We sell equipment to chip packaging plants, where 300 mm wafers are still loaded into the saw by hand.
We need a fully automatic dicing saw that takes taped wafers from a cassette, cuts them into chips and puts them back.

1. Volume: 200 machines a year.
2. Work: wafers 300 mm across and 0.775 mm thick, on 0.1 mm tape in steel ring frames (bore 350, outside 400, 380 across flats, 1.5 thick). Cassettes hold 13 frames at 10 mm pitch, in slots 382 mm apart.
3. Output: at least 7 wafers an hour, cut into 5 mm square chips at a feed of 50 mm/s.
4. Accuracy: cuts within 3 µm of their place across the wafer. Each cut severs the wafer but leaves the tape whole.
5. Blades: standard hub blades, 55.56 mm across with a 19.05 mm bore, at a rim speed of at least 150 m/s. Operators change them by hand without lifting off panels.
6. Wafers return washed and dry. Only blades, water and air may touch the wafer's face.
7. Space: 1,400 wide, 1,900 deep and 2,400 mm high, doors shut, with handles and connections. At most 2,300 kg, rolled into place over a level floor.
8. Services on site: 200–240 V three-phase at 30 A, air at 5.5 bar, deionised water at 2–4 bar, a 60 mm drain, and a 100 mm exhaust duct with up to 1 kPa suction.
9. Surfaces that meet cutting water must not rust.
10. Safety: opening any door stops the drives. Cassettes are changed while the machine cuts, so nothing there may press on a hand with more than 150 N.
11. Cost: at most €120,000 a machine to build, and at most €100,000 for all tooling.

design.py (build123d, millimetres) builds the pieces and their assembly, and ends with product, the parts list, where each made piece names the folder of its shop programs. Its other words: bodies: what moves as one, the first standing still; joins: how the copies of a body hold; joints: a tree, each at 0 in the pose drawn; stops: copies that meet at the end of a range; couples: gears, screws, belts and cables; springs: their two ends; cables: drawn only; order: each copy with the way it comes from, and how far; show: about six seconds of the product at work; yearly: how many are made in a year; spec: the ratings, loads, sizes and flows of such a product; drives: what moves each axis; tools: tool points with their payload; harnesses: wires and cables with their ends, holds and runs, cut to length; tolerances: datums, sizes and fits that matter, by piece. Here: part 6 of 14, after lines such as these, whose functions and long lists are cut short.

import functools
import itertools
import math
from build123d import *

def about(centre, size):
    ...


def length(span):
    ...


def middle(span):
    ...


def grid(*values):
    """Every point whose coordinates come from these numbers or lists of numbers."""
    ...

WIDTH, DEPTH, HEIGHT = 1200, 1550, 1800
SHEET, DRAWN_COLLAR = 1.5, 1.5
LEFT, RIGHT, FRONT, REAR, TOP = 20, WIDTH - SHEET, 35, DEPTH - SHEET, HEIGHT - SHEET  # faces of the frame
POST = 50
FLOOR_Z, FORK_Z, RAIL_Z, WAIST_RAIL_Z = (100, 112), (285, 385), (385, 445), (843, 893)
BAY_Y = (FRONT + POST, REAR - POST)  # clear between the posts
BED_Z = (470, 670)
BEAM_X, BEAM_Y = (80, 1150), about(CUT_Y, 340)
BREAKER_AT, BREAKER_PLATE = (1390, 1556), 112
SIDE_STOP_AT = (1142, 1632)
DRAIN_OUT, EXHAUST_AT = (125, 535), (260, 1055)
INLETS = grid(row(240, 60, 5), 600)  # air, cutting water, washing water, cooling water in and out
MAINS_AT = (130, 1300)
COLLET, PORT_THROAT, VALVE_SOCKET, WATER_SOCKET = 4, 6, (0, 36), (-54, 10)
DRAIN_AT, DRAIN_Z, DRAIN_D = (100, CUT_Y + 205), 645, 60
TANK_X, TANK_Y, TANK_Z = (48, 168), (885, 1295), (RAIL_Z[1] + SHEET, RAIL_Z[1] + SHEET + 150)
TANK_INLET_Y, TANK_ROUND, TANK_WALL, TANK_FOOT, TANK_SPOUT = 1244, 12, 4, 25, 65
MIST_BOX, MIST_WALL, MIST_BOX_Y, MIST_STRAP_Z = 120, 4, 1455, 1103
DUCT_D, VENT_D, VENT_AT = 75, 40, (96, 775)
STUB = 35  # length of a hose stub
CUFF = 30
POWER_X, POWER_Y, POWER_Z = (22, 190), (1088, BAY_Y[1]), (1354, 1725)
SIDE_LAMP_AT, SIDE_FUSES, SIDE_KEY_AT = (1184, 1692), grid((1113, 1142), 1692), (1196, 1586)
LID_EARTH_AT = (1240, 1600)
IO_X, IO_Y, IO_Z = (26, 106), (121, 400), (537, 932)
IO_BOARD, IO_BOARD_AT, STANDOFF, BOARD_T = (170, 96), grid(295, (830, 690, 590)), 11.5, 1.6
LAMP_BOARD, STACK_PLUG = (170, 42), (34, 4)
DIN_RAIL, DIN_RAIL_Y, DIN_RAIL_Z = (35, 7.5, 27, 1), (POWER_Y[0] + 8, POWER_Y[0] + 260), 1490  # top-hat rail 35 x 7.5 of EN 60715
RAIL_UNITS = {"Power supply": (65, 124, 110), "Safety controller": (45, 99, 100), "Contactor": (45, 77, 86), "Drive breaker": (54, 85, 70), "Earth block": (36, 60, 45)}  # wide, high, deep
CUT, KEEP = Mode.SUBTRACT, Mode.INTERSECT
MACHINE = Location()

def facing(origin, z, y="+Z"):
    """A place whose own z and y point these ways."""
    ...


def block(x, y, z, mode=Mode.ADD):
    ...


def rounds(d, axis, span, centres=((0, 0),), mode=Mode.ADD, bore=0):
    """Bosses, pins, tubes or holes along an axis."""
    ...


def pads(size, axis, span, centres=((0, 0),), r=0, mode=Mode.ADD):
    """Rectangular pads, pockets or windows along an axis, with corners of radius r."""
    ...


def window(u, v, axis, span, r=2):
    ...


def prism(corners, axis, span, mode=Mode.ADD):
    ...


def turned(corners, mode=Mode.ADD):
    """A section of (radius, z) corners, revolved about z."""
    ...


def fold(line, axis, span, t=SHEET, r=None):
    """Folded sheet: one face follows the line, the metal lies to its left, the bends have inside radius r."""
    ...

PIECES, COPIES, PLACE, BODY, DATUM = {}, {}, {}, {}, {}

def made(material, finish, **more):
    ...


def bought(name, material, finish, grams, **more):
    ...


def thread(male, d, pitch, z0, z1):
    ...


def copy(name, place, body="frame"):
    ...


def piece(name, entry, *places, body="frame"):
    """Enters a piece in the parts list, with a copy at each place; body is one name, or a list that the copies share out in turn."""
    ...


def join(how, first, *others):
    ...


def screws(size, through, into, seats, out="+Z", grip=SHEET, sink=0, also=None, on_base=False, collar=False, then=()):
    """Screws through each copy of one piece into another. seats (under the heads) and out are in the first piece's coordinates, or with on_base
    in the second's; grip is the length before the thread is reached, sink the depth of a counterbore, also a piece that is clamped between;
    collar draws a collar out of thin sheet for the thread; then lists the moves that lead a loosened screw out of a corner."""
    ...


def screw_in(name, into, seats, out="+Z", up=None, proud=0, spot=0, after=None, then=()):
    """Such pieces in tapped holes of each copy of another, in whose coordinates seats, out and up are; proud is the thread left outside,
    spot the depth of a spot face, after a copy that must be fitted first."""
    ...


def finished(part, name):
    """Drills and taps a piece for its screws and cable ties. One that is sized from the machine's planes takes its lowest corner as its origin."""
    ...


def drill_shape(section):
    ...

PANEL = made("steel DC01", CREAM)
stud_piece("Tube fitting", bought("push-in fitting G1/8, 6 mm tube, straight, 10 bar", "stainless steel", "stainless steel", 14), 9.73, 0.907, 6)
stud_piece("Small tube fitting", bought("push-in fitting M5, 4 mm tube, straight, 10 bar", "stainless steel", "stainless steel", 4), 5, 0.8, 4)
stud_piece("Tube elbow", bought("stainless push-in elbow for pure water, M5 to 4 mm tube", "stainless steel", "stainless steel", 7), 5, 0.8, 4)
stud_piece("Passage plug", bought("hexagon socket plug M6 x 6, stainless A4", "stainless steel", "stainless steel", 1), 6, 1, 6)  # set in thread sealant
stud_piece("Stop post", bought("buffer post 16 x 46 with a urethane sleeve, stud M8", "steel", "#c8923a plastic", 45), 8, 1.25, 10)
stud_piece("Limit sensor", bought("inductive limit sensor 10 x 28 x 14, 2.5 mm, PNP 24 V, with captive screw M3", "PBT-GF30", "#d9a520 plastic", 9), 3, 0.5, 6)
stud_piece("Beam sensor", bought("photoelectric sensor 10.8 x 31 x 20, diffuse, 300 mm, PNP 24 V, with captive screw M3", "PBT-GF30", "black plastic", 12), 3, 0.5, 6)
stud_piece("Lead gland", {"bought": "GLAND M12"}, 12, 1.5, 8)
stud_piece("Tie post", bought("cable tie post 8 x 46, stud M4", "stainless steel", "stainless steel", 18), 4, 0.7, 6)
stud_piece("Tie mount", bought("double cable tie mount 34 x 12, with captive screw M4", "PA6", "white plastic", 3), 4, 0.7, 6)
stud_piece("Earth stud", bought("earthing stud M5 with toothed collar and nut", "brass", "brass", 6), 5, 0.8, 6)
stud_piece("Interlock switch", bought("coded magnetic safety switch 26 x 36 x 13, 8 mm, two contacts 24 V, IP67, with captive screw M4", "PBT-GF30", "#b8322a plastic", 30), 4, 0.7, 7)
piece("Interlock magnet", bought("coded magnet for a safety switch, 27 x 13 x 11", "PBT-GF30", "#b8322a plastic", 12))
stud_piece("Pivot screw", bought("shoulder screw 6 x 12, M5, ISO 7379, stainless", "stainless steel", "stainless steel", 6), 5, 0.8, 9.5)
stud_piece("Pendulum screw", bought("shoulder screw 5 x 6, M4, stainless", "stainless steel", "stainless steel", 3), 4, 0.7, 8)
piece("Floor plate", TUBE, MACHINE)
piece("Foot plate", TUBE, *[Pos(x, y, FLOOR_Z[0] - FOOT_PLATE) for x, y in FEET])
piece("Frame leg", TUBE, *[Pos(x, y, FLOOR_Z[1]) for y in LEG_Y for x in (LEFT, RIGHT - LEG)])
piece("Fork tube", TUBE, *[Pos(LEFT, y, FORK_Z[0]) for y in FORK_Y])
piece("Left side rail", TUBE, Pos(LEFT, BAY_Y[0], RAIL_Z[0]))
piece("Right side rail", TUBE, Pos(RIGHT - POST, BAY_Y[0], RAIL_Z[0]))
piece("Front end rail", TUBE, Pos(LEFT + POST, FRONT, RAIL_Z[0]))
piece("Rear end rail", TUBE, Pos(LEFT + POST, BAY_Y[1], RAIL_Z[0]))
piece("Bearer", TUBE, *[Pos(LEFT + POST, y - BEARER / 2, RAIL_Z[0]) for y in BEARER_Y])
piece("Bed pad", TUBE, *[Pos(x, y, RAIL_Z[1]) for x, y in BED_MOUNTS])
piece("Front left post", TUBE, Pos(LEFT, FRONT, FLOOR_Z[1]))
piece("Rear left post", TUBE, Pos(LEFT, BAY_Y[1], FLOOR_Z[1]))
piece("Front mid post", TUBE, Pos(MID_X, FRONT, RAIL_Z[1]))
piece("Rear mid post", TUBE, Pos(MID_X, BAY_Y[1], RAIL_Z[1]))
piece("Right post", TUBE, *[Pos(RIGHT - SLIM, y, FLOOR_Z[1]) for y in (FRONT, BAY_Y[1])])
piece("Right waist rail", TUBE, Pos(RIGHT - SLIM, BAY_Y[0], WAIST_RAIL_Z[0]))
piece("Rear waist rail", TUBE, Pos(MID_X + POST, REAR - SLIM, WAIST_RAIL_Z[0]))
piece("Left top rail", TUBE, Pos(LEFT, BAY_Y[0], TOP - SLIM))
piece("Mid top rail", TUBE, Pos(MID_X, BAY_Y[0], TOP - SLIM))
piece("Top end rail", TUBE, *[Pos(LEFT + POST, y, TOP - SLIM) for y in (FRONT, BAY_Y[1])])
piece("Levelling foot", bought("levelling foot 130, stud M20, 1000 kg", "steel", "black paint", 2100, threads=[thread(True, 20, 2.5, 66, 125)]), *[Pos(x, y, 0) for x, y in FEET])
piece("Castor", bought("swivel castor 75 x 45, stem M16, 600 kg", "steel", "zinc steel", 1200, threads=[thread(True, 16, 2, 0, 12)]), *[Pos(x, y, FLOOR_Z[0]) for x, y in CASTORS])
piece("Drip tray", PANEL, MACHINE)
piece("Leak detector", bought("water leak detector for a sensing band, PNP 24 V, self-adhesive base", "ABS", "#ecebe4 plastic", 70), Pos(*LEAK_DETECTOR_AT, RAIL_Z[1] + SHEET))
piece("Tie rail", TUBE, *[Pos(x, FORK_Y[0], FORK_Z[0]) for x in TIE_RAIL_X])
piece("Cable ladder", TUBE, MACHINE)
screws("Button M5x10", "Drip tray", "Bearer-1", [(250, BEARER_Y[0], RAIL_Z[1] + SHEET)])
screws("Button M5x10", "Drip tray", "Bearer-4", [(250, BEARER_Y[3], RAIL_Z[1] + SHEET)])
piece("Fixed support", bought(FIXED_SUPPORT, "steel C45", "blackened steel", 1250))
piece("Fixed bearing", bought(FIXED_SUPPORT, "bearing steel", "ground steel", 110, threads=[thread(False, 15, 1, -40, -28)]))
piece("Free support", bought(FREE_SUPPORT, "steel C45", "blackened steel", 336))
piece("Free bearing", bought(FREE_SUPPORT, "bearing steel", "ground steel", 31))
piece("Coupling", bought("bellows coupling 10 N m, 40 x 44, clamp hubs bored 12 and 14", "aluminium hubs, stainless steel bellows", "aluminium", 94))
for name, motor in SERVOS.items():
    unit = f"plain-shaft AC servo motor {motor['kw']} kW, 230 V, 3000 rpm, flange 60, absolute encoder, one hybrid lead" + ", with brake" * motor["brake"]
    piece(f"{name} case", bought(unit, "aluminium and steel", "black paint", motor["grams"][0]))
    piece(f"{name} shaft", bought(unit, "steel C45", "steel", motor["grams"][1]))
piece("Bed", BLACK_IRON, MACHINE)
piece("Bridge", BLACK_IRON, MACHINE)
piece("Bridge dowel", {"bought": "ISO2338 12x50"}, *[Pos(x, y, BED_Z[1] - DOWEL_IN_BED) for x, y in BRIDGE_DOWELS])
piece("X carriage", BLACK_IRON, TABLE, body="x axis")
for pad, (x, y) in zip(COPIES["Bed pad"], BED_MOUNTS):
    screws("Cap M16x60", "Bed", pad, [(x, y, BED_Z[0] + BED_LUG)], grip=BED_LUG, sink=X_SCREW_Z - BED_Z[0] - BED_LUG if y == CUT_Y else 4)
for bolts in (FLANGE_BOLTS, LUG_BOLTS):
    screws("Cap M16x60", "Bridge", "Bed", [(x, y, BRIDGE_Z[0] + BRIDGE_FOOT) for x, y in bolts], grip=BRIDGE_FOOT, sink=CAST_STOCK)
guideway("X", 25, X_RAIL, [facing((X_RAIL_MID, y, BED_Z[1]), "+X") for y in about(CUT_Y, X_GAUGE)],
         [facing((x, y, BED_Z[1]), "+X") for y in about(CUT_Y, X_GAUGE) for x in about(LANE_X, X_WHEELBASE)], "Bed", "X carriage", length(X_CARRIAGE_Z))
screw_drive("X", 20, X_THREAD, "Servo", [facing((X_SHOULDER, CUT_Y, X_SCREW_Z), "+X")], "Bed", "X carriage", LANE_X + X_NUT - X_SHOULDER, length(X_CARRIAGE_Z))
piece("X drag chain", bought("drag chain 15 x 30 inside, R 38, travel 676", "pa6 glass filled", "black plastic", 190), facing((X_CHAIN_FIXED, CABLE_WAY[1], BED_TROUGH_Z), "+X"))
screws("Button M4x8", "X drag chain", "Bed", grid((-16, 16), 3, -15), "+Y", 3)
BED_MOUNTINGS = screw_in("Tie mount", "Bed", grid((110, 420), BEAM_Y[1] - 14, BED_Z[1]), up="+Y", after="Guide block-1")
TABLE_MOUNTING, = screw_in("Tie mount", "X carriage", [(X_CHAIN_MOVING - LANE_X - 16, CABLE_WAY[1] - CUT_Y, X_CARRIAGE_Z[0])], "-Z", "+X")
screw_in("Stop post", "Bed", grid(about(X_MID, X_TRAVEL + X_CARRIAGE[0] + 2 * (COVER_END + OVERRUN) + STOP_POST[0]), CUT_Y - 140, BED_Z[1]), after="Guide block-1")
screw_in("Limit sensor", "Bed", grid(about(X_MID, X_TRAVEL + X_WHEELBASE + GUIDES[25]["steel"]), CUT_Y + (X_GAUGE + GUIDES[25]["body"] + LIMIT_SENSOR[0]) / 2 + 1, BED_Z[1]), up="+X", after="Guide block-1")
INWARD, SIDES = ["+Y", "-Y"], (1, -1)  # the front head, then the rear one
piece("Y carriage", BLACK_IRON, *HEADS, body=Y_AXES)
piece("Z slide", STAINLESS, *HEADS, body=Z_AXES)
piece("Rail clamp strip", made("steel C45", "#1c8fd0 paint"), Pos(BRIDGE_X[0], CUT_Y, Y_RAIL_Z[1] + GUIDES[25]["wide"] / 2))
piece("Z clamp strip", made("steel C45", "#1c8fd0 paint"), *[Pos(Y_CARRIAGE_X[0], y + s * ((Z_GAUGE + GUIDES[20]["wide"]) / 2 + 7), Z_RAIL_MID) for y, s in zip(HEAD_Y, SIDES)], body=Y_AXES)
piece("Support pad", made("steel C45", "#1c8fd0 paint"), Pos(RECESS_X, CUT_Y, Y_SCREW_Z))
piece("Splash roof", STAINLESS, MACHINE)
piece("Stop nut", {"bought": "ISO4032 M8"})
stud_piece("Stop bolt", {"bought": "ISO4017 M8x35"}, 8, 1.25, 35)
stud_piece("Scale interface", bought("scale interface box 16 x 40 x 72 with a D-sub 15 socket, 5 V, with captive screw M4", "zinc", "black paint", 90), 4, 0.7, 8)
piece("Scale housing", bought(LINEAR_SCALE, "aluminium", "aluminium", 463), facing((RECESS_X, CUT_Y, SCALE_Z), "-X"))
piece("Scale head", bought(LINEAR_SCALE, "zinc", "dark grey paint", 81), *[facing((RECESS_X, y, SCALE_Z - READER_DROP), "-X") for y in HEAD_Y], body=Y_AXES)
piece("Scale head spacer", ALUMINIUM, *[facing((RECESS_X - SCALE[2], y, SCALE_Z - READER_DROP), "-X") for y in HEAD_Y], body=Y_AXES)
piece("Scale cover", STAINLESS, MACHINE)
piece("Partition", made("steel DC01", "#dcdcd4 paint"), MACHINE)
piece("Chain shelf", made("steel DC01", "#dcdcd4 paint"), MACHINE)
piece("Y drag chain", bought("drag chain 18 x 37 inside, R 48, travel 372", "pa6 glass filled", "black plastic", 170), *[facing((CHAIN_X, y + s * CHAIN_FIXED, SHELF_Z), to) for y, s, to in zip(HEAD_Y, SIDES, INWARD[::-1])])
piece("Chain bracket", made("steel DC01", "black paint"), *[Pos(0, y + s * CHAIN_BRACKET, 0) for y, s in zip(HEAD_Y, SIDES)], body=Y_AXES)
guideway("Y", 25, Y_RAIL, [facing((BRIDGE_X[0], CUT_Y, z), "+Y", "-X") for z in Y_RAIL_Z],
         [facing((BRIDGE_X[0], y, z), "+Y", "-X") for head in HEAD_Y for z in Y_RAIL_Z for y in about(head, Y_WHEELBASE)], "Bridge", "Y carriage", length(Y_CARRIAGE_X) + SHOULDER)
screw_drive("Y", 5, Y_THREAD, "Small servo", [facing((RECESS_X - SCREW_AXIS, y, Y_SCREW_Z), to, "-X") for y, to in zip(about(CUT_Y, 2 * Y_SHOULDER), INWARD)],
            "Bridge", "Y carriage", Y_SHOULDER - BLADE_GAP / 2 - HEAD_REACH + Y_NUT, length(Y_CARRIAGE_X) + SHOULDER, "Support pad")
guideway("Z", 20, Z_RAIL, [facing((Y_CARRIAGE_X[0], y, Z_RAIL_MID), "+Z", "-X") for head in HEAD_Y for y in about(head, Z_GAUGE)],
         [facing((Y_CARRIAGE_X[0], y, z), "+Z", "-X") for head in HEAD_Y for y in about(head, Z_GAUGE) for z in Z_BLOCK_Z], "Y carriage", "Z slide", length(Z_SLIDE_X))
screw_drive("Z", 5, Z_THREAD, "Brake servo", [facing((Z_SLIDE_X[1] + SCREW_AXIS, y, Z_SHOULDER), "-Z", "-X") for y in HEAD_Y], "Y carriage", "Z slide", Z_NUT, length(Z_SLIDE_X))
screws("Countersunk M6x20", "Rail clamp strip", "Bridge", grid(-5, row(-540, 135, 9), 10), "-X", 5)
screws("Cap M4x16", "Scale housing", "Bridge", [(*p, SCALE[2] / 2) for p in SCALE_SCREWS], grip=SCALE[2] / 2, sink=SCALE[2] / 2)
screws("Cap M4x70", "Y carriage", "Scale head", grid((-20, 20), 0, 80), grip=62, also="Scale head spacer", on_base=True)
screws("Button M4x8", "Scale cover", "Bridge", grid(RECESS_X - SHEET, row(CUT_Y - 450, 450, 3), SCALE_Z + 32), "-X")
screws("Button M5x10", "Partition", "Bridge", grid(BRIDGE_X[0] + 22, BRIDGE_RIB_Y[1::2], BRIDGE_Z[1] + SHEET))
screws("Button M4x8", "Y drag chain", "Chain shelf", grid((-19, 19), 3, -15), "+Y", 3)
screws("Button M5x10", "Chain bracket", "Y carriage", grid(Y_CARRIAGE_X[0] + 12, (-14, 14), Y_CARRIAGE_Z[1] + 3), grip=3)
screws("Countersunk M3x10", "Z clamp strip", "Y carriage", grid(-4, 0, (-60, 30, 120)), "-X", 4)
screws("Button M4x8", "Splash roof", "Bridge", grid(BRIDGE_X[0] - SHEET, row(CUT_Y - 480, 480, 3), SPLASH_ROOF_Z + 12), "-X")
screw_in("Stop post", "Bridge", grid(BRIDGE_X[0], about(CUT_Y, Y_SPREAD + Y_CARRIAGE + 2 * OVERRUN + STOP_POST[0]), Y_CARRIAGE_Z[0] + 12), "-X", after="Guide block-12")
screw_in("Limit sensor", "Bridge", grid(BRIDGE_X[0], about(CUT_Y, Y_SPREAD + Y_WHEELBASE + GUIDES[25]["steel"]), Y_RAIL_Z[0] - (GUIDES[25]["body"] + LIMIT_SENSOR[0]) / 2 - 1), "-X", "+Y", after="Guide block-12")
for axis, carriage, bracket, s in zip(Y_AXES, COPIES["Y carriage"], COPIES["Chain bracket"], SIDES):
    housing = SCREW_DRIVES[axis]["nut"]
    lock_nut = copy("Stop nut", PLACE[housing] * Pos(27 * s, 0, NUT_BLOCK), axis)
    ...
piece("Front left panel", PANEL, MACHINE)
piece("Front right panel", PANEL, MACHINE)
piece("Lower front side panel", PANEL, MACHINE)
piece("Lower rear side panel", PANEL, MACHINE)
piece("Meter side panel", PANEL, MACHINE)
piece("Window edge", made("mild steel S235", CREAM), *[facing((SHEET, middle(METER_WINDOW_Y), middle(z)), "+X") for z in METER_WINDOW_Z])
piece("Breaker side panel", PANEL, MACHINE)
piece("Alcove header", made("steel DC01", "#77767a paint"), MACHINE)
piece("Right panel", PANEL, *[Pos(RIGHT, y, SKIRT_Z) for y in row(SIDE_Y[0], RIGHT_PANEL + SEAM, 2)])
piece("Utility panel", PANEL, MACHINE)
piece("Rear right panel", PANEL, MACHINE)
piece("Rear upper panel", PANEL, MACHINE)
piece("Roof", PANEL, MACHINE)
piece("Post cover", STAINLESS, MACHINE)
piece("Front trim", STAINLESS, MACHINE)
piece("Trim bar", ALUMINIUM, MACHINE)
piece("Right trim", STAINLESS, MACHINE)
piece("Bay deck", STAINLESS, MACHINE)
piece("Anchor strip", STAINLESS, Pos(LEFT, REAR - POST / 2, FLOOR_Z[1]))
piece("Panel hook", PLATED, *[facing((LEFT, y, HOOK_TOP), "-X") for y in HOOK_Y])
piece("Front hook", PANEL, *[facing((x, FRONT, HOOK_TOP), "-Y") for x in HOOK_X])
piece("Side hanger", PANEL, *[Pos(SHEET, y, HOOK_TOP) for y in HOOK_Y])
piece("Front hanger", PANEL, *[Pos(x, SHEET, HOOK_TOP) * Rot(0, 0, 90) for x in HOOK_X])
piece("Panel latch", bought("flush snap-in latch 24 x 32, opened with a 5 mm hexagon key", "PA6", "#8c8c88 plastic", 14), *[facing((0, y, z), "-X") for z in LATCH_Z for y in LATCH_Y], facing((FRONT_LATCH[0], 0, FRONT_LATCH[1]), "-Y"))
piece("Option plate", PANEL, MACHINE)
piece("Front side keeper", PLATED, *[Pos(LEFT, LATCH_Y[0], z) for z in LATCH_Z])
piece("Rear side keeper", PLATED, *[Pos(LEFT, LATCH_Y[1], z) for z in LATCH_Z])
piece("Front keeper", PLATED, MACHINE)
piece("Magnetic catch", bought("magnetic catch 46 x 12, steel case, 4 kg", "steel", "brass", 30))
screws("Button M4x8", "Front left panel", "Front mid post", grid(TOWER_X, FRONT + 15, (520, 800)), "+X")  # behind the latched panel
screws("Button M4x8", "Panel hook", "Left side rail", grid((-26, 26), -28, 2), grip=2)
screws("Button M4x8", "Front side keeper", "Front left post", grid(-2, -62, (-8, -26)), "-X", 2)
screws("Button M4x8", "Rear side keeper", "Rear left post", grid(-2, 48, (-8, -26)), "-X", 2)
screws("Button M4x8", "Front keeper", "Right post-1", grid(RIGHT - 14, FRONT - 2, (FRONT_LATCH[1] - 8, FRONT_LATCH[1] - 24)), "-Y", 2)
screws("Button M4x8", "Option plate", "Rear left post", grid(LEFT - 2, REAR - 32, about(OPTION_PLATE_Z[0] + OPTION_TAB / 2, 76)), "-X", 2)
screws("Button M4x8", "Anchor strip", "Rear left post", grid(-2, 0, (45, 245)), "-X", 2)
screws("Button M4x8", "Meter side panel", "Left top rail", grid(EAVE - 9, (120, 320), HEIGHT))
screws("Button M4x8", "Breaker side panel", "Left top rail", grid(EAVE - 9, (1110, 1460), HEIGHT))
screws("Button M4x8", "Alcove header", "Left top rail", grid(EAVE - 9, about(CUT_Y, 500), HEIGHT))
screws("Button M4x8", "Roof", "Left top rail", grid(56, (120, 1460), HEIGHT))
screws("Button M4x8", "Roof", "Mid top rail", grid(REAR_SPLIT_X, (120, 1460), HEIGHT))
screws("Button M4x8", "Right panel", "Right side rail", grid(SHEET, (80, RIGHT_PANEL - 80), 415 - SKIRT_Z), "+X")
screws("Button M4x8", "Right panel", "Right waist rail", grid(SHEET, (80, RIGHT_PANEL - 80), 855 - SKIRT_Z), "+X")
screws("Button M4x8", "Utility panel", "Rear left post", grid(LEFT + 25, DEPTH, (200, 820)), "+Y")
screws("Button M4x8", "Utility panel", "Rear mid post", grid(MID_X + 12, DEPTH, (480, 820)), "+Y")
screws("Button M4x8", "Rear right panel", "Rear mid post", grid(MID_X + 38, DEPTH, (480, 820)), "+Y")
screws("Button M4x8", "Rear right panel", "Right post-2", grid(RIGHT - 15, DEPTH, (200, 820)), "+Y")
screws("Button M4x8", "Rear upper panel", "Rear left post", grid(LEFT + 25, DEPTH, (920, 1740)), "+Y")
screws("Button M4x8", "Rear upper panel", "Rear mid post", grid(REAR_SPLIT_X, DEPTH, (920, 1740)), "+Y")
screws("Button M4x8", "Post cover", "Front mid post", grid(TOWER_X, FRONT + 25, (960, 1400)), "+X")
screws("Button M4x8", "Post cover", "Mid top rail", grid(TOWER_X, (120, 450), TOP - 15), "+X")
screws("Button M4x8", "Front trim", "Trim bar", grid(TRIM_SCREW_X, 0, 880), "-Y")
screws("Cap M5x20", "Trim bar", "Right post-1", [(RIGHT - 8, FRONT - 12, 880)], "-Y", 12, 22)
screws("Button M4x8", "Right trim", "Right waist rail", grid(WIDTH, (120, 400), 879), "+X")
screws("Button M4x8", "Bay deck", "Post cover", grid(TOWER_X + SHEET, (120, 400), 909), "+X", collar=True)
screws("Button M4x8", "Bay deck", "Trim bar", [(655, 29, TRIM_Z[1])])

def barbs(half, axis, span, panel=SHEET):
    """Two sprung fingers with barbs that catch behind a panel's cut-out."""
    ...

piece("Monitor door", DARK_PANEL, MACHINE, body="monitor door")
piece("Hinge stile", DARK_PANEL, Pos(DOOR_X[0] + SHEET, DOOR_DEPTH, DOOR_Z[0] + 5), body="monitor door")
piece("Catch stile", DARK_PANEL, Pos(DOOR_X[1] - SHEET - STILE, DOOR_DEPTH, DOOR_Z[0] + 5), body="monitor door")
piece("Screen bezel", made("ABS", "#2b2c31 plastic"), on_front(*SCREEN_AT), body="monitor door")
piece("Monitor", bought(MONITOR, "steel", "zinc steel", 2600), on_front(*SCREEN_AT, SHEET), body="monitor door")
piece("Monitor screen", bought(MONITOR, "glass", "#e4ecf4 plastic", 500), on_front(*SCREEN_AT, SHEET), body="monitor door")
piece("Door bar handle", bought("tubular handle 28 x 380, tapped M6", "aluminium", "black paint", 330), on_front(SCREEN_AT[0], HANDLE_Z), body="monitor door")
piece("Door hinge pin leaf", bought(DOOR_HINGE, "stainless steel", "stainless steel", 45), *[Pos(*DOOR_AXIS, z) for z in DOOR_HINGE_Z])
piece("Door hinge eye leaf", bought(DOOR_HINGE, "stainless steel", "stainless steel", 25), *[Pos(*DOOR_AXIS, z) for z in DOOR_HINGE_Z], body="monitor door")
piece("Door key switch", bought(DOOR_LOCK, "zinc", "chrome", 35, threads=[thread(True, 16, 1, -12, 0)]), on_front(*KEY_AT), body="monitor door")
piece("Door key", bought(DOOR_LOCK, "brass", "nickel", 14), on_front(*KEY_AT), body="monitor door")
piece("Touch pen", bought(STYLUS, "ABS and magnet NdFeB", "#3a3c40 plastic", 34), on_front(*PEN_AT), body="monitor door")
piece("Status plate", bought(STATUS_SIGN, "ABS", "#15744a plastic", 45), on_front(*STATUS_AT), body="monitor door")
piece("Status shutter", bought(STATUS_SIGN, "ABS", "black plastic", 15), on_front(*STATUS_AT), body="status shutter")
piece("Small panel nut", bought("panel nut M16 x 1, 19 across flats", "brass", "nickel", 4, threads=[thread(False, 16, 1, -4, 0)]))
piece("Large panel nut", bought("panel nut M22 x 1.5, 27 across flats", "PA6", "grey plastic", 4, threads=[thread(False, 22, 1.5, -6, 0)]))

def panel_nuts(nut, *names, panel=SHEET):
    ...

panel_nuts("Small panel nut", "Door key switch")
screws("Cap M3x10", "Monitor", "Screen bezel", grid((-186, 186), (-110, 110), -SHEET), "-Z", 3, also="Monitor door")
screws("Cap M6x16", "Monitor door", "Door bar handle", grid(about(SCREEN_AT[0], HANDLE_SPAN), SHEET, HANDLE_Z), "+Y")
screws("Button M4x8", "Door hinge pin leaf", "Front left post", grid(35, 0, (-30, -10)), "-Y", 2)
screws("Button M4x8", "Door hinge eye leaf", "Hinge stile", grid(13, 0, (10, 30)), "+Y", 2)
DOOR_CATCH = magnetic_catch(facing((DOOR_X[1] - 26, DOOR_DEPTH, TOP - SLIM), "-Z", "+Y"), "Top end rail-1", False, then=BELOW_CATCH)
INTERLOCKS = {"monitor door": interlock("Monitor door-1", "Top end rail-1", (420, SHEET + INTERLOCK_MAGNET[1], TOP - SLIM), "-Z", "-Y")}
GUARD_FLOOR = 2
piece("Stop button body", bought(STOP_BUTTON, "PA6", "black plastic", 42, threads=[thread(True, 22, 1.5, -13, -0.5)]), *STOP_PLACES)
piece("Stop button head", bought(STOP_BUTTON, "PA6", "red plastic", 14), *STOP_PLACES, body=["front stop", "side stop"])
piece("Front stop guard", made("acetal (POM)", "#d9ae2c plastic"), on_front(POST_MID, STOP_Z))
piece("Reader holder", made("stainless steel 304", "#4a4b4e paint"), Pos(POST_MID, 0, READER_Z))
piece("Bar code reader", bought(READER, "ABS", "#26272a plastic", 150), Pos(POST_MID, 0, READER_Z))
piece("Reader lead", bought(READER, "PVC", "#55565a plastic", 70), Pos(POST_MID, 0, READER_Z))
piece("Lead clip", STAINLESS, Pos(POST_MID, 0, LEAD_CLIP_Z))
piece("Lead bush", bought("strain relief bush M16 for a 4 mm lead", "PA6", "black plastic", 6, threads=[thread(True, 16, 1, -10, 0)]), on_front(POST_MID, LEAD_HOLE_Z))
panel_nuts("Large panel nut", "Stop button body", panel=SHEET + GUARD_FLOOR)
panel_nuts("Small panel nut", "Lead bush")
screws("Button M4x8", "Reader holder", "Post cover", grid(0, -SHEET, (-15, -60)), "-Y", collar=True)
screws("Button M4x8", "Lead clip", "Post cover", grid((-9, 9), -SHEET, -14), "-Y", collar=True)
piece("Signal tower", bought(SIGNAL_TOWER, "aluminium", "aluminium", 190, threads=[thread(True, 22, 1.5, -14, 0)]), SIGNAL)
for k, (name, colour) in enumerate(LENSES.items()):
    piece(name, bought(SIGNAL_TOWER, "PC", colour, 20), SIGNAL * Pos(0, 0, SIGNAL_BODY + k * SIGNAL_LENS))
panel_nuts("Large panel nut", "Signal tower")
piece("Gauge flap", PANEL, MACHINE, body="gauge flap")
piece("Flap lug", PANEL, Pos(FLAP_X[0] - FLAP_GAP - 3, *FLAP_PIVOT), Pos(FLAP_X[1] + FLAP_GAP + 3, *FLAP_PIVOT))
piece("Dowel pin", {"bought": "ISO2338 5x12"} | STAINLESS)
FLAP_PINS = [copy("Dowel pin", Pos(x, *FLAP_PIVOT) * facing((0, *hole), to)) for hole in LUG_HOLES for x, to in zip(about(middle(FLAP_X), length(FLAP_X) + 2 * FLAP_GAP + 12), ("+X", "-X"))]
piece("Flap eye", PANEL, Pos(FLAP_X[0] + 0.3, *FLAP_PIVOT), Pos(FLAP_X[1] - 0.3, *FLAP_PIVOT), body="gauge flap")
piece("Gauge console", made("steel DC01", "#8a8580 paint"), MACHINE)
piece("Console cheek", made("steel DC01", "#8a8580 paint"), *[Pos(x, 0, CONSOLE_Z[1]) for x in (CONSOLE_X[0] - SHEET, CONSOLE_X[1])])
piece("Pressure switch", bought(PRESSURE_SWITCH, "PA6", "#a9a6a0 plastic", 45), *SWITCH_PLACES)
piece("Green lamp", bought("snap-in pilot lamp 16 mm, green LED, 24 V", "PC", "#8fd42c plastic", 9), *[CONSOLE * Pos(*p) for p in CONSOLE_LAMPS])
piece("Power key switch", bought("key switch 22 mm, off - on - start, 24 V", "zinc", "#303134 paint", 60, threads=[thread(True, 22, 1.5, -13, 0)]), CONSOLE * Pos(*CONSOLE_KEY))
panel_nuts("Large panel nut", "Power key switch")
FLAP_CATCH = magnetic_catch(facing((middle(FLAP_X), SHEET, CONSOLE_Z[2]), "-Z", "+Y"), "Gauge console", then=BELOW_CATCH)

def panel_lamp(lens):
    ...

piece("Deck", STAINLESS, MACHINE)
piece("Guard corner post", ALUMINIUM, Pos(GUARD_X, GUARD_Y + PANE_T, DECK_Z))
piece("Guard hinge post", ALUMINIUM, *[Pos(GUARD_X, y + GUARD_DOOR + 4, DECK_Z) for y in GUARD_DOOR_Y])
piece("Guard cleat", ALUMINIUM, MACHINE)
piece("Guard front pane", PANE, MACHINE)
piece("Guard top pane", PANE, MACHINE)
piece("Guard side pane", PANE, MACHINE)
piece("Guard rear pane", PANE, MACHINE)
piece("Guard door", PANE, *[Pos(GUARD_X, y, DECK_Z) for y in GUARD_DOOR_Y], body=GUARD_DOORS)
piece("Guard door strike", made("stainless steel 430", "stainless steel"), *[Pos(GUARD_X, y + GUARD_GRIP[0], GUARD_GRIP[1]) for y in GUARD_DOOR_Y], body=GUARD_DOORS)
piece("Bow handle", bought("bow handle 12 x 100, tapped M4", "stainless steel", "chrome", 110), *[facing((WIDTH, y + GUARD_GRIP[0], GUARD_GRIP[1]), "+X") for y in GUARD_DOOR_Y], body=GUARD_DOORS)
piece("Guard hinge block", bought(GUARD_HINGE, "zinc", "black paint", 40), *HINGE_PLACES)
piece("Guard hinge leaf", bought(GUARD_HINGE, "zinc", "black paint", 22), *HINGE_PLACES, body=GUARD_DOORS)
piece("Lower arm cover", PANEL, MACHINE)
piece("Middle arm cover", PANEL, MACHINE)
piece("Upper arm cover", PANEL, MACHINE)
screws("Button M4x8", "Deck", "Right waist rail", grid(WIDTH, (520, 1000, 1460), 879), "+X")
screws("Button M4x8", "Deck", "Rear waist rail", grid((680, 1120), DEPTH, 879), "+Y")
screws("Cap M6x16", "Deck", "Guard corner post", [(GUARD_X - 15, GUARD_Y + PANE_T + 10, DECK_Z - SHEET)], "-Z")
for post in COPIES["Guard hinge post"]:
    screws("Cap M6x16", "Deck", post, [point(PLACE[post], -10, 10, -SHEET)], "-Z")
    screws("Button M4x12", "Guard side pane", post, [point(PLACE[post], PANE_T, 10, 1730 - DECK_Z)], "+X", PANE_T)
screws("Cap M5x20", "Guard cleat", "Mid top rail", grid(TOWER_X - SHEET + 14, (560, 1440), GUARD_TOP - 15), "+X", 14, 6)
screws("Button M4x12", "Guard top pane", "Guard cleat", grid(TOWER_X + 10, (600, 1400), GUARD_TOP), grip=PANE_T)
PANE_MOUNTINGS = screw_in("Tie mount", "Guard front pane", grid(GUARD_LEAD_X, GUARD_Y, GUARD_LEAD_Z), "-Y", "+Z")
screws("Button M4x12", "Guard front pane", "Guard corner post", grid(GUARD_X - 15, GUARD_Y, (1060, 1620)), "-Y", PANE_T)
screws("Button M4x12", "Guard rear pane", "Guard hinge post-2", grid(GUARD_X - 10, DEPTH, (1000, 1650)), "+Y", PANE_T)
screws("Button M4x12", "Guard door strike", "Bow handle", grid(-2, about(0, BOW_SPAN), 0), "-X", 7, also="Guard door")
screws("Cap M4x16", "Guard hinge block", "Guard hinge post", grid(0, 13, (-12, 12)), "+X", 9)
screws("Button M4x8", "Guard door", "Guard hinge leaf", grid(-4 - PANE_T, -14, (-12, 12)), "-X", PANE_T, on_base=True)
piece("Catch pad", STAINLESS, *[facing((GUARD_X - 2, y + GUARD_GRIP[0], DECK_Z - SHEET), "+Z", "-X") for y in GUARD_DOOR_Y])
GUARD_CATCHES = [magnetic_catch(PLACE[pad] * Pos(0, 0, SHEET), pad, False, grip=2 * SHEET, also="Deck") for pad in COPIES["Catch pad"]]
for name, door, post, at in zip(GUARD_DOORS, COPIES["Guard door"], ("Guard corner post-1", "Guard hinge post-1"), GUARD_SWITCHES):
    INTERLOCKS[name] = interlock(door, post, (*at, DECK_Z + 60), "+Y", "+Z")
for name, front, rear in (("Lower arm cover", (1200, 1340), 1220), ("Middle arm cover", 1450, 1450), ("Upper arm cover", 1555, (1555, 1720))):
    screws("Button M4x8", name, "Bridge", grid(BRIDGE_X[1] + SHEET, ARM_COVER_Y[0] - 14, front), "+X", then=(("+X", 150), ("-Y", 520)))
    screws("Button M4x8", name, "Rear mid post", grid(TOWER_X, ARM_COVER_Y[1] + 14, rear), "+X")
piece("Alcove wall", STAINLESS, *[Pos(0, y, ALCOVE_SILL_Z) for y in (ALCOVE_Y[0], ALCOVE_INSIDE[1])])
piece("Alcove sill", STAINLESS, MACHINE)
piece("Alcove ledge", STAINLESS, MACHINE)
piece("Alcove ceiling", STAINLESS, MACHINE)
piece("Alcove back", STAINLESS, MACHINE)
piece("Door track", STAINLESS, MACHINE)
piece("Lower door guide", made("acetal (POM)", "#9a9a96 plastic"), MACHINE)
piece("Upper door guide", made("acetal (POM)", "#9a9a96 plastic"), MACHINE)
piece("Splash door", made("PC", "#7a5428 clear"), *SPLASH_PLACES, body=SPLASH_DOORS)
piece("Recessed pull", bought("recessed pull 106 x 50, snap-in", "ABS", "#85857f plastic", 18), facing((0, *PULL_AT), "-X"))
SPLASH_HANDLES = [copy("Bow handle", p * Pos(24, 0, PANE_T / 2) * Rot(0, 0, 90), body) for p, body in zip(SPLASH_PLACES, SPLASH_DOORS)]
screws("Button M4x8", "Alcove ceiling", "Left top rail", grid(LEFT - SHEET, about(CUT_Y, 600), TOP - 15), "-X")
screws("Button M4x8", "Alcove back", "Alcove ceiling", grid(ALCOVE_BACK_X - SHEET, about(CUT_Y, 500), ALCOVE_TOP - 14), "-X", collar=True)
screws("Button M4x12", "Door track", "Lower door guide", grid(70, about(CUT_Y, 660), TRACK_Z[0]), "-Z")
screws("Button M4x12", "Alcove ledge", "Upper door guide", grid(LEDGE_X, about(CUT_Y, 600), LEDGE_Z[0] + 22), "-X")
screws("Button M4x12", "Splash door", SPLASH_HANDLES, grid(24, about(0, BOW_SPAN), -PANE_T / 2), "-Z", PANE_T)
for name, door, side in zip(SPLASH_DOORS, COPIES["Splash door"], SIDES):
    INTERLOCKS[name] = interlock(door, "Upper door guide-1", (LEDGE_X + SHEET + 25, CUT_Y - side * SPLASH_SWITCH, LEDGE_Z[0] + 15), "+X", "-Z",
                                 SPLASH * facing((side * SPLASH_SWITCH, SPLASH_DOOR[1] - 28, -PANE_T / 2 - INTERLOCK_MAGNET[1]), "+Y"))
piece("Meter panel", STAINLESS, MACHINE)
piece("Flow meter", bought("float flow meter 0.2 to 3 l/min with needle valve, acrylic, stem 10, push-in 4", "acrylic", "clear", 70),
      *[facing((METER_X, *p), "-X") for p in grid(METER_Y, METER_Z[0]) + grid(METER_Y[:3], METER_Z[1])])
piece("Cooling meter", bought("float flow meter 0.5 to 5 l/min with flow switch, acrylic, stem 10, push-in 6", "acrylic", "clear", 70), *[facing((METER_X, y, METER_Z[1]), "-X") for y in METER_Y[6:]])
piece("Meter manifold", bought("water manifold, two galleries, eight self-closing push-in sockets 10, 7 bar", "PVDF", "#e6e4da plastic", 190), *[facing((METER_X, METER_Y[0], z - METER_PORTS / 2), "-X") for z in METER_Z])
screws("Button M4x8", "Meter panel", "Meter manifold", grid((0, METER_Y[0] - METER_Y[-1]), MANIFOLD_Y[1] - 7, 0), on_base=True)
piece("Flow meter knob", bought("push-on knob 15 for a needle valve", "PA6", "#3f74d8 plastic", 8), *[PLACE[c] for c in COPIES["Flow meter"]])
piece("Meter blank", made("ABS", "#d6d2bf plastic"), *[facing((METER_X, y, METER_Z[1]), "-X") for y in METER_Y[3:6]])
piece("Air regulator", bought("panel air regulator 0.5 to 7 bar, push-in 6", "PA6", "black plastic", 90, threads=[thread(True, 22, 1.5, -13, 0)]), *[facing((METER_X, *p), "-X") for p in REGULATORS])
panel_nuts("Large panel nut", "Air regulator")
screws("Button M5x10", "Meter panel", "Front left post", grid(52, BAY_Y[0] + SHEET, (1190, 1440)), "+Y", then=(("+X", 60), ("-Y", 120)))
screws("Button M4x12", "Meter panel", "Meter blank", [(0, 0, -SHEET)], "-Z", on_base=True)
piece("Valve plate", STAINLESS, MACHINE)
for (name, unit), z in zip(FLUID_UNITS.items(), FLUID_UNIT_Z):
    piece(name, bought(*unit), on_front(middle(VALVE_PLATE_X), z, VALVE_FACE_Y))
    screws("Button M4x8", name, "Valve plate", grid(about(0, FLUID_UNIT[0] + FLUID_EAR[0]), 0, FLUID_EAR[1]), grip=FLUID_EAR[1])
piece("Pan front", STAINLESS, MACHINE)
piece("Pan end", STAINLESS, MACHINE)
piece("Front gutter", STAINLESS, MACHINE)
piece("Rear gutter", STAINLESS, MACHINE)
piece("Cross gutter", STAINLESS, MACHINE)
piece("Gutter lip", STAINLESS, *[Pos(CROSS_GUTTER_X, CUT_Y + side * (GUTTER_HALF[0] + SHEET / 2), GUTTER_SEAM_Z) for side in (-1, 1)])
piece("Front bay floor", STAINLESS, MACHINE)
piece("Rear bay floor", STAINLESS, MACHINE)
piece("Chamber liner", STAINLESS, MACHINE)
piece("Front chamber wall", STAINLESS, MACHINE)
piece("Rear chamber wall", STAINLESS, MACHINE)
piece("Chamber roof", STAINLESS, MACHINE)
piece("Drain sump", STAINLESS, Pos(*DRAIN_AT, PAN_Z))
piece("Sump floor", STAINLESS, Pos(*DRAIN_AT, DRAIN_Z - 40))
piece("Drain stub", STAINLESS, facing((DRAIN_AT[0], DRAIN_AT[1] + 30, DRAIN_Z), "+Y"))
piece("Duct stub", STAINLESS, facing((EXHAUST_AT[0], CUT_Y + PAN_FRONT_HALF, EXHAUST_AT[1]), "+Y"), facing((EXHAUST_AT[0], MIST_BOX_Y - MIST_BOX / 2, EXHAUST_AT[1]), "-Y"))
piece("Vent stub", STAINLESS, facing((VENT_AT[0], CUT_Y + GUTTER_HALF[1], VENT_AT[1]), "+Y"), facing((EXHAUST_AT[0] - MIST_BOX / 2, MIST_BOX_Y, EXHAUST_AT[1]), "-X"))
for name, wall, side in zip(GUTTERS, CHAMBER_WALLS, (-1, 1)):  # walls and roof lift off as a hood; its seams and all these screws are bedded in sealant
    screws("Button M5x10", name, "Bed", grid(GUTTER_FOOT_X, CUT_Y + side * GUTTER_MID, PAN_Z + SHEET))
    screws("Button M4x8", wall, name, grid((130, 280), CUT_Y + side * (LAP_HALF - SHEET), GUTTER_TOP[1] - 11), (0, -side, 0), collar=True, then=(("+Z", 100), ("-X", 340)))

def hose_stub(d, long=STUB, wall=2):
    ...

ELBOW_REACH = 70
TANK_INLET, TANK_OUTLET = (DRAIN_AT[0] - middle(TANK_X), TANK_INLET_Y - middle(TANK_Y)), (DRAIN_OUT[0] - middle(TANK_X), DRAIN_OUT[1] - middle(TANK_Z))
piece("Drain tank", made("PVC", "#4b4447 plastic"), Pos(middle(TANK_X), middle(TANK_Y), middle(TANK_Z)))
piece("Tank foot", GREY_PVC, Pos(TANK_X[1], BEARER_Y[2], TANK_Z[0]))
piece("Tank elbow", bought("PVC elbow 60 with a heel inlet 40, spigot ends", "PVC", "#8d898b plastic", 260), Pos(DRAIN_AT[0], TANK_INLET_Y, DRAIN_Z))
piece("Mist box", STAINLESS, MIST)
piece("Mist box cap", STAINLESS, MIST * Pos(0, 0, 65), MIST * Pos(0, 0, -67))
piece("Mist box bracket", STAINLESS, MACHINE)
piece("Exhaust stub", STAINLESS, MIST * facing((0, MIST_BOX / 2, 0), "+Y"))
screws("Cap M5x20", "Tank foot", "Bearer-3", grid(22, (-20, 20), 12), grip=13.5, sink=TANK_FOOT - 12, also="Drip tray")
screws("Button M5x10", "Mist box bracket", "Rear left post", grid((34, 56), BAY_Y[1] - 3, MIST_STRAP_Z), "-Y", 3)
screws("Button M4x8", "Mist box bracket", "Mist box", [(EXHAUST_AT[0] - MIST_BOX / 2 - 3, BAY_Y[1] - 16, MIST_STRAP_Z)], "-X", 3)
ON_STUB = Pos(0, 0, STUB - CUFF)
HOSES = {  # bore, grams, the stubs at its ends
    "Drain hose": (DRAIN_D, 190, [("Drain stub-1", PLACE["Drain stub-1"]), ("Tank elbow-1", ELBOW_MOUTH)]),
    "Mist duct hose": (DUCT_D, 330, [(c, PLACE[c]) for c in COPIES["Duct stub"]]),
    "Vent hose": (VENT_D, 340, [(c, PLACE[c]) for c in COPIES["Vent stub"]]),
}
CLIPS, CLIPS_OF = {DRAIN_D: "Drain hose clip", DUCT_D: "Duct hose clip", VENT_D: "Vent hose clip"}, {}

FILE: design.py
for bore, name in CLIPS.items():
    piece(name, bought(f"worm-drive hose clip {bore + 6} x 9", "stainless steel", "stainless steel", 22))
for name, (bore, grams, ends) in HOSES.items():
    piece(name, bought(f"corrugated soft PVC {name.lower()}, bore {bore}, with cuffs", "TPE", "#cdbfae plastic", grams), ends[0][1] * ON_STUB)
    CLIPS_OF[name] = [copy(CLIPS[bore], place * ON_STUB * Pos(0, 0, CUFF / 2)) for _, place in ends]
    join("clamp", name, CLIPS_OF[name])
    join("press", name, [stub for stub, _ in ends])
OUTLET_HOSE = copy("Drain hose", facing((DRAIN_OUT[0], TANK_Y[1] + TANK_SPOUT - CUFF, DRAIN_OUT[1]), "+Y"))
CLIPS_OF["Drain hose-1"], CLIPS_OF[OUTLET_HOSE] = CLIPS_OF["Drain hose"], [copy(CLIPS[DRAIN_D], PLACE[OUTLET_HOSE] * Pos(0, 0, CUFF / 2))]
join("clamp", OUTLET_HOSE, CLIPS_OF[OUTLET_HOSE])
join("press", OUTLET_HOSE, "Drain tank")


def tank_form(inset=0):
    with BuildPart() as form:
        Box(*[length(span) - 2 * inset for span in (TANK_X, TANK_Y, TANK_Z)])
        fillet(form.edges(), TANK_ROUND - inset)
        rounds(DRAIN_D - 2 * inset, "Y", (0, length(TANK_Y) / 2 + TANK_SPOUT), [TANK_OUTLET])
        fillet(form.edges(Select.LAST).filter_by(GeomType.CIRCLE).filter_by(lambda edge: edge.is_closed).sort_by(Axis.Y)[0], 3 + inset)
    return form.part


def make_drain_tank():
    with BuildPart() as tank:
        add(tank_form())
        add(tank_form(TANK_WALL), mode=CUT)
        rounds(DRAIN_D + 0.2, "Z", (0, length(TANK_Z)), [TANK_INLET], CUT)
    return tank.part


def make_tank_foot():
    with BuildPart() as foot:
        block((0, 35), (-35, 35), (0, TANK_FOOT))
    return finished(foot, "Tank foot")


def make_tank_elbow():
    seat = TANK_Z[1] - DRAIN_Z
    with BuildPart() as elbow:
        Sphere(DRAIN_D / 2 + 5)
        rounds(DRAIN_D + 8, "Z", (seat, 0))
        rounds(DRAIN_D + 7, "Y", (STUB - ELBOW_REACH, 0))
        for wall, mode in ((0, Mode.ADD), (4, CUT)):
            rounds(DRAIN_D - 2 * wall, "Z", (seat - 12, 0), mode=mode)
            rounds(DRAIN_D - 2.25 * wall, "Y", (-ELBOW_REACH, 0), mode=mode)
            rounds(VENT_D - wall, "Y", (0, ELBOW_REACH), mode=mode)
        Sphere(DRAIN_D / 2 - 3, mode=CUT)
    return elbow.part


def make_mist_box():
    with BuildPart() as box:
        pads((MIST_BOX, MIST_BOX), "Z", (-65, 65), r=1.5 * MIST_WALL)
        pads((MIST_BOX - 2 * MIST_WALL,) * 2, "Z", (-65, 65), r=0.5 * MIST_WALL, mode=CUT)
        rounds(96, "Y", (0, MIST_BOX), mode=CUT)
        rounds(DUCT_D - 4, "Y", (-MIST_BOX, 0), mode=CUT)
        rounds(VENT_D - 4, "X", (-MIST_BOX, 0), mode=CUT)
    return finished(box, "Mist box")


def make_mist_box_cap():
    with BuildPart() as cap:
        pads((MIST_BOX + 4, MIST_BOX + 4), "Z", (0, 2), r=5)
    return cap.part


def make_mist_box_bracket():
    wall = EXHAUST_AT[0] - MIST_BOX / 2
    with BuildPart() as bracket:
        fold([(wall, BAY_Y[1] - 28), (wall, BAY_Y[1]), (LEFT + 4, BAY_Y[1])], "Z", about(MIST_STRAP_Z, 30), 3)
    return finished(bracket, "Mist box bracket")


def make_exhaust_stub():  # for a 100 mm duct
    return hose_stub(100, 70)


def straight_hose(bore, long):
    ribs = round((long - 2 * CUFF - 10) / 10)
    crests = [(bore / 2 + (5 if k % 2 else 2), CUFF + 5 + k * (long - 2 * CUFF - 10) / (2 * ribs)) for k in range(2 * ribs + 1)]
    with BuildPart() as hose:
        turned([(bore / 2, 0), (bore / 2 + 3, 0), (bore / 2 + 3, CUFF), *crests, (bore / 2 + 3, long - CUFF), (bore / 2 + 3, long), (bore / 2, long)])
    return hose.part


def hose_length(name):
    a, b = [(place * ON_STUB).position for _, place in HOSES[name][2]]
    return (b - a).length


def make_drain_hose():
    return straight_hose(DRAIN_D, hose_length("Drain hose"))


def make_mist_duct_hose():
    return straight_hose(DUCT_D, hose_length("Mist duct hose"))


def bent_hose(corners, radii):
    """A corrugated hose of the vent's bore, with a cuff at each end."""
    with BuildPart() as hose:
        with BuildLine() as line:
            FilletPolyline(*corners, radius=radii)
        path = line.wire()
        with BuildSketch():
            Circle(VENT_D / 2 + 3)
            Circle(VENT_D / 2, mode=CUT)
        sweep(path=path)
        ribs = [s / path.length for s in range(CUFF + 8, int(path.length) - CUFF - 6, 14)]
        add([drill_shape(((VENT_D / 2 + 1.5, -4), (VENT_D / 2 + 5, 0), (VENT_D / 2 + 1.5, 4))).moved(Location(Plane(path @ t, z_dir=path % t))) for t in ribs])
    return hose.part


def make_vent_hose():
    x, y, z = (PLACE["Vent hose-1"].inverse() * PLACE["Vent stub-2"] * ON_STUB).position
    return bent_hose([(0, 0, 0), (0, 0, z), (0, y, z), (x, y, z)], [180, 64])


def hose_clip(bore):
    with BuildPart() as clip:
        rounds(bore + 7.4, "Z", (-4.5, 4.5), bore=bore + 6)
        rounds(9, "X", (-11, 11), [(bore / 2 + 7.8, 0)])
    return clip.part


def make_drain_hose_clip():
    return hose_clip(DRAIN_D)


def make_duct_hose_clip():
    return hose_clip(DUCT_D)


def make_vent_hose_clip():
    return hose_clip(VENT_D)


# ---------------------------------------------------------------- power box and inlets

def on_power_lid(y, z):
    return facing((POWER_X[0], y, z), "-X")


BREAKER_DRIVE = "door-mounted rotary operator for a moulded-case breaker, with detents"
piece("Power box", PANEL, MACHINE)
piece("Power box end", PANEL, *[Pos(POWER_X[0] + SHEET, POWER_Y[0], z) for z in (POWER_Z[0], POWER_Z[1] - SHEET)])
piece("Power box lid", made("steel DC01", "#bcc2bf paint"), MACHINE)
piece("Main breaker", bought("moulded-case earth-leakage breaker 3-pole 30 A 240 V, 75 x 130 x 68", "PA6", "#3a3b3e plastic", 900), facing((POWER_X[1] - SHEET, *BREAKER_AT), "-X"))
piece("Breaker plate", bought(BREAKER_DRIVE, "PA6", "black plastic", 180), on_power_lid(*BREAKER_AT))
piece("Breaker handle", bought(BREAKER_DRIVE, "PA6", "black plastic", 120), on_power_lid(*BREAKER_AT), body="breaker handle")
piece("Side stop guard", made("PA12", "#e2d020 paint"), on_power_lid(*SIDE_STOP_AT))
piece("Power lamp", bought("snap-in pilot lamp 16 mm, white LED, 230 V", "PC", "#fff3c4 plastic", 12), on_power_lid(*SIDE_LAMP_AT))
piece("Fuse holder", bought("snap-in fuse holder 16 mm with fuse 3 A 250 V", "PA6 V0", "black plastic", 12), *[on_power_lid(*p) for p in SIDE_FUSES])
SERVICE_KEY = copy("Door key switch", on_power_lid(*SIDE_KEY_AT))
piece("Inlet union", bought("bulkhead push-in union for 12 mm tube, M22", "stainless steel", "stainless steel", 70, threads=[thread(True, 22, 1.5, -18, 0)]), *[facing((x, DEPTH, z), "+Y") for x, z in INLETS])
piece("Mains gland", bought("cable gland M22 x 1.5 for 14 mm cable", "PA6", "black plastic", 16, threads=[thread(True, 22, 1.5, -12, 0)]), facing((MAINS_AT[0], DEPTH, MAINS_AT[1]), "+Y"))
join("snap", "Power box lid", "Power lamp", "Fuse holder")
panel_nuts("Small panel nut", SERVICE_KEY)
panel_nuts("Large panel nut", "Inlet union", "Mains gland")
piece("Mounting rail", bought("top-hat rail 35 x 7.5, 252 long", "steel", "zinc steel", 85), facing((POWER_X[1] - SHEET, middle(DIN_RAIL_Y), DIN_RAIL_Z), "-X"))
RAIL_GEAR = [("rail power supply 230 V to 24 V 320 W, twin terminals, two fused outputs of 10 and 3 A", "aluminium", 1100),
             ("safety controller 24 V, eight two-channel inputs, two relay outputs", "#e2d020 plastic", 280),
             ("contactor 3-pole 25 A with twin terminals and mirror contact, coil 24 V DC", "#d8d8d4 plastic", 530),
             ("miniature circuit breaker 3-pole C 16 A", "#d8d8d4 plastic", 360),
             ("earth terminal block 6 x 10 mm2, bonded to its rail", "#6fae3a plastic", 110)]
for (name, size), (unit, finish, grams), edge in zip(RAIL_UNITS.items(), RAIL_GEAR, itertools.accumulate(size[0] + 1 for size in RAIL_UNITS.values())):
    piece(name, bought(unit, "PA6 V0", finish, grams), facing((POWER_X[1] - SHEET - DIN_RAIL[1], DIN_RAIL_Y[0] + edge - size[0] / 2, DIN_RAIL_Z), "-X"))
    join("snap", name, "Mounting rail")
screws("Button M4x8", "Mounting rail", "Power box", grid((-105, 105), 0, DIN_RAIL[3]), grip=DIN_RAIL[3], collar=True)
FRAME_EARTH, = screw_in("Earth stud", "Rear left post", [(POST, POST / 2, 1180 - FLOOR_Z[1])], "+X", "+Z")
BED_EARTH, = screw_in("Earth stud", "Bed", [(690, BEAM_Y[1] - 14, BED_Z[1])], up="+Y", after="Guide block-1")
piece("Lid earth stud", bought("earthing weld stud M5 with collar and nut", "steel", "zinc steel", 6), facing((POWER_X[0] + SHEET, *LID_EARTH_AT), "+X"))
join("weld", "Lid earth stud", "Power box lid")
join("weld", "Power box end", "Power box")
screws("Button M5x10", "Power box", "Rear left post", grid(54, POWER_Y[1] - SHEET, (POWER_Z[0] + 50, POWER_Z[1] - 50)), "-Y", then=(("-Y", 30), ("-X", 80)))
screws("Button M4x8", "Power box lid", "Power box", grid(POWER_X[0], (POWER_Y[0] + 13, POWER_Y[1] - 13), (POWER_Z[0] + 12, POWER_Z[1] - 12)), "-X", collar=True)
screws("Cap M4x16", "Main breaker", "Power box", grid(0, (-56, 56), 12), grip=12, sink=56, collar=True)
screws("Button M4x8", "Power box lid", "Breaker plate", grid(POWER_X[0] + SHEET, BREAKER_AT[0], about(BREAKER_AT[1], 80)), "+X")


def make_power_box():
    x0, x1, (y0, y1) = POWER_X[0] + SHEET, POWER_X[1], POWER_Y
    with BuildPart() as box:
        fold([(x0, y0 + 22), (x0, y0), (x1, y0), (x1, y1), (x0, y1), (x0, y1 - 22)], "Z", (POWER_Z[0] + SHEET, POWER_Z[1] - SHEET))
        window((y0 + 10, y0 + 30), about(SIDE_LAMP_AT[1], 28), "X", (x0, x0 + SHEET))
    return finished(box, "Power box")


def make_power_box_end():
    with BuildPart() as end:
        block((0, length(POWER_X) - SHEET), (0, length(POWER_Y)), (0, SHEET))
        pads((60, 70), "Z", (0, SHEET), [(65, length(POWER_Y) - 55)], 12, CUT)  # cable way
    return end.part


def make_power_box_lid():
    through = (POWER_X[0], POWER_X[0] + SHEET)
    with BuildPart() as lid:
        block(through, (POWER_Y[0], POWER_Y[1] - 2), POWER_Z)
        rounds(22.3, "X", through, [SIDE_STOP_AT, BREAKER_AT], CUT)
        rounds(16.2, "X", through, [SIDE_LAMP_AT, SIDE_KEY_AT, *SIDE_FUSES], CUT)
    return finished(lid, "Power box lid")


def make_main_breaker():
    with BuildPart() as breaker:
        pads((75, 130), "Z", (0, 60), r=2)
        pads((75, 70), "Z", (60, 68), r=2)
        pads((16, 16), "Z", (25, 60), grid((-25, 25), (-57, 57)), mode=CUT)
        rounds(30, "Z", (68, 84), bore=8.2)
    return finished(breaker, "Main breaker")


def make_mounting_rail():
    wide, high, hat, t = DIN_RAIL
    half = [(hat / 2, 0), (hat / 2, high - t), (wide / 2, high - t), (wide / 2, high), (hat / 2 - t, high), (hat / 2 - t, t)]
    with BuildPart() as rail:
        prism(half + [(-y, z) for y, z in half[::-1]], "X", about(0, length(DIN_RAIL_Y)))
    return finished(rail, "Mounting rail")


def rail_unit(name):
    """A case with terminal shoulders above and below, and two sprung claws behind the rail's edges."""
    (wide, high, deep), edge, t = RAIL_UNITS[name], DIN_RAIL[0] / 2, DIN_RAIL[3]
    with BuildPart() as unit:
        pads((wide, high), "Z", (0, deep - 14), r=1)
        pads((wide, 45), "Z", (deep - 14, deep), r=1)
        pads((wide - 10, 16), "Z", (deep - 2, deep), r=1, mode=CUT)
        rounds(6, "Z", (deep - 18, deep - 14), grid((-wide / 3, 0, wide / 3), about(0, high - 8)), CUT)
        for s in SIDES:
            prism([(s * (edge + y), z) for y, z in ((0.1, 0), (0.1, -t), (-0.5, -t), (0.3, -4), (1.3, -4), (1.3, 0))], "X", about(0, wide - 4))
            for y in ((-1, 0.1), (1.3, 2.4)):
                block(about(0, wide), [s * (edge + v) for v in y], (0, 12), CUT)
    return unit.part


def make_power_supply():
    return rail_unit("Power supply")


def make_safety_controller():
    return rail_unit("Safety controller")


def make_contactor():
    return rail_unit("Contactor")


def make_drive_breaker():
    return rail_unit("Drive breaker")


def make_earth_block():
    return rail_unit("Earth block")


def make_breaker_plate():
    with BuildPart() as plate:
        pads((BREAKER_PLATE, BREAKER_PLATE), "Z", (0, 10), r=5)
        pads((BREAKER_PLATE - 10, BREAKER_PLATE - 10), "Z", (8, 10), r=3, mode=CUT)
        rounds(76, "Z", (8, 20))
        rounds(8.1, "Z", (0, 20), mode=CUT)
    return finished(plate, "Breaker plate")


def make_breaker_handle():
    with BuildPart() as handle:
        turned([(0, -95), (4, -95), (4, -3), (7, -3), (7, -0.1), (4, -0.1), (4, 20), (33, 20), (31, 32, 2), (0, 32)])
        pads((24, 76), "Z", (26, 56), r=8)
        fillet(handle.edges().group_by(Axis.Z)[-1], 3)
    return handle.part


def make_side_stop_guard():
    with BuildPart() as guard:
        prism([(-38, -38, 30), (38, -38, 3), (38, 38, 3), (-38, 38, 30)], "Z", (0, 40))
        prism([(-35, -35, 27), (40, -35), (40, 35), (-35, 35, 27)], "Z", (GUARD_FLOOR, 40), CUT)
        prism([(0, 40), (38, 6), (38, 40)], "Y", (-38, 38), CUT)
        rounds(22.4, "Z", (0, GUARD_FLOOR), mode=CUT)
    return guard.part


def make_power_lamp():
    return panel_lamp(26)


def make_fuse_holder():
    with BuildPart() as holder:
        turned([(0, -36), (6, -36), (6, -12), (8, -12), (8, 0), (9.5, 0), (9.5, 3), (8, 3), (7.5, 12, 1), (0, 12)])
        block((-5, 5), (-0.7, 0.7), (10, 12), CUT)
        barbs(8.1, "Y", (-2, 2))
    return holder.part


def bulkhead(inside, outside, bore, throat):
    with BuildPart() as union:
        rounds(22, "Z", (-inside, outside))
        with BuildSketch():
            RegularPolygon(13.5, 6, major_radius=False)
        extrude(amount=6)
        rounds(bore, "Z", (0, outside), mode=CUT)
        rounds(throat, "Z", (-inside, 0), mode=CUT)
    return union.part


def make_inlet_union():
    return bulkhead(24, 20, 12, PORT_THROAT)


def make_mains_gland():
    return bulkhead(12, 26, 14, 14)


# ---------------------------------------------------------------- I/O box and racks

FAN = "axial fan 120 x 120 x 38 with a wire mesh screen, 24 V 6 W"
BOARD_HOLES = grid(about(0, IO_BOARD[0] - 10), about(0, IO_BOARD[1] - 10))
STACK_HOLES = grid(about(0, LAMP_BOARD[0] - 10), 0)
BOARD_PLACES = [facing((IO_X[1] - SHEET - STANDOFF, *p), "-X") for p in IO_BOARD_AT]
STACK_PLACES = [place * Pos(0, 0, BOARD_T + STANDOFF) for place in BOARD_PLACES[:2]]
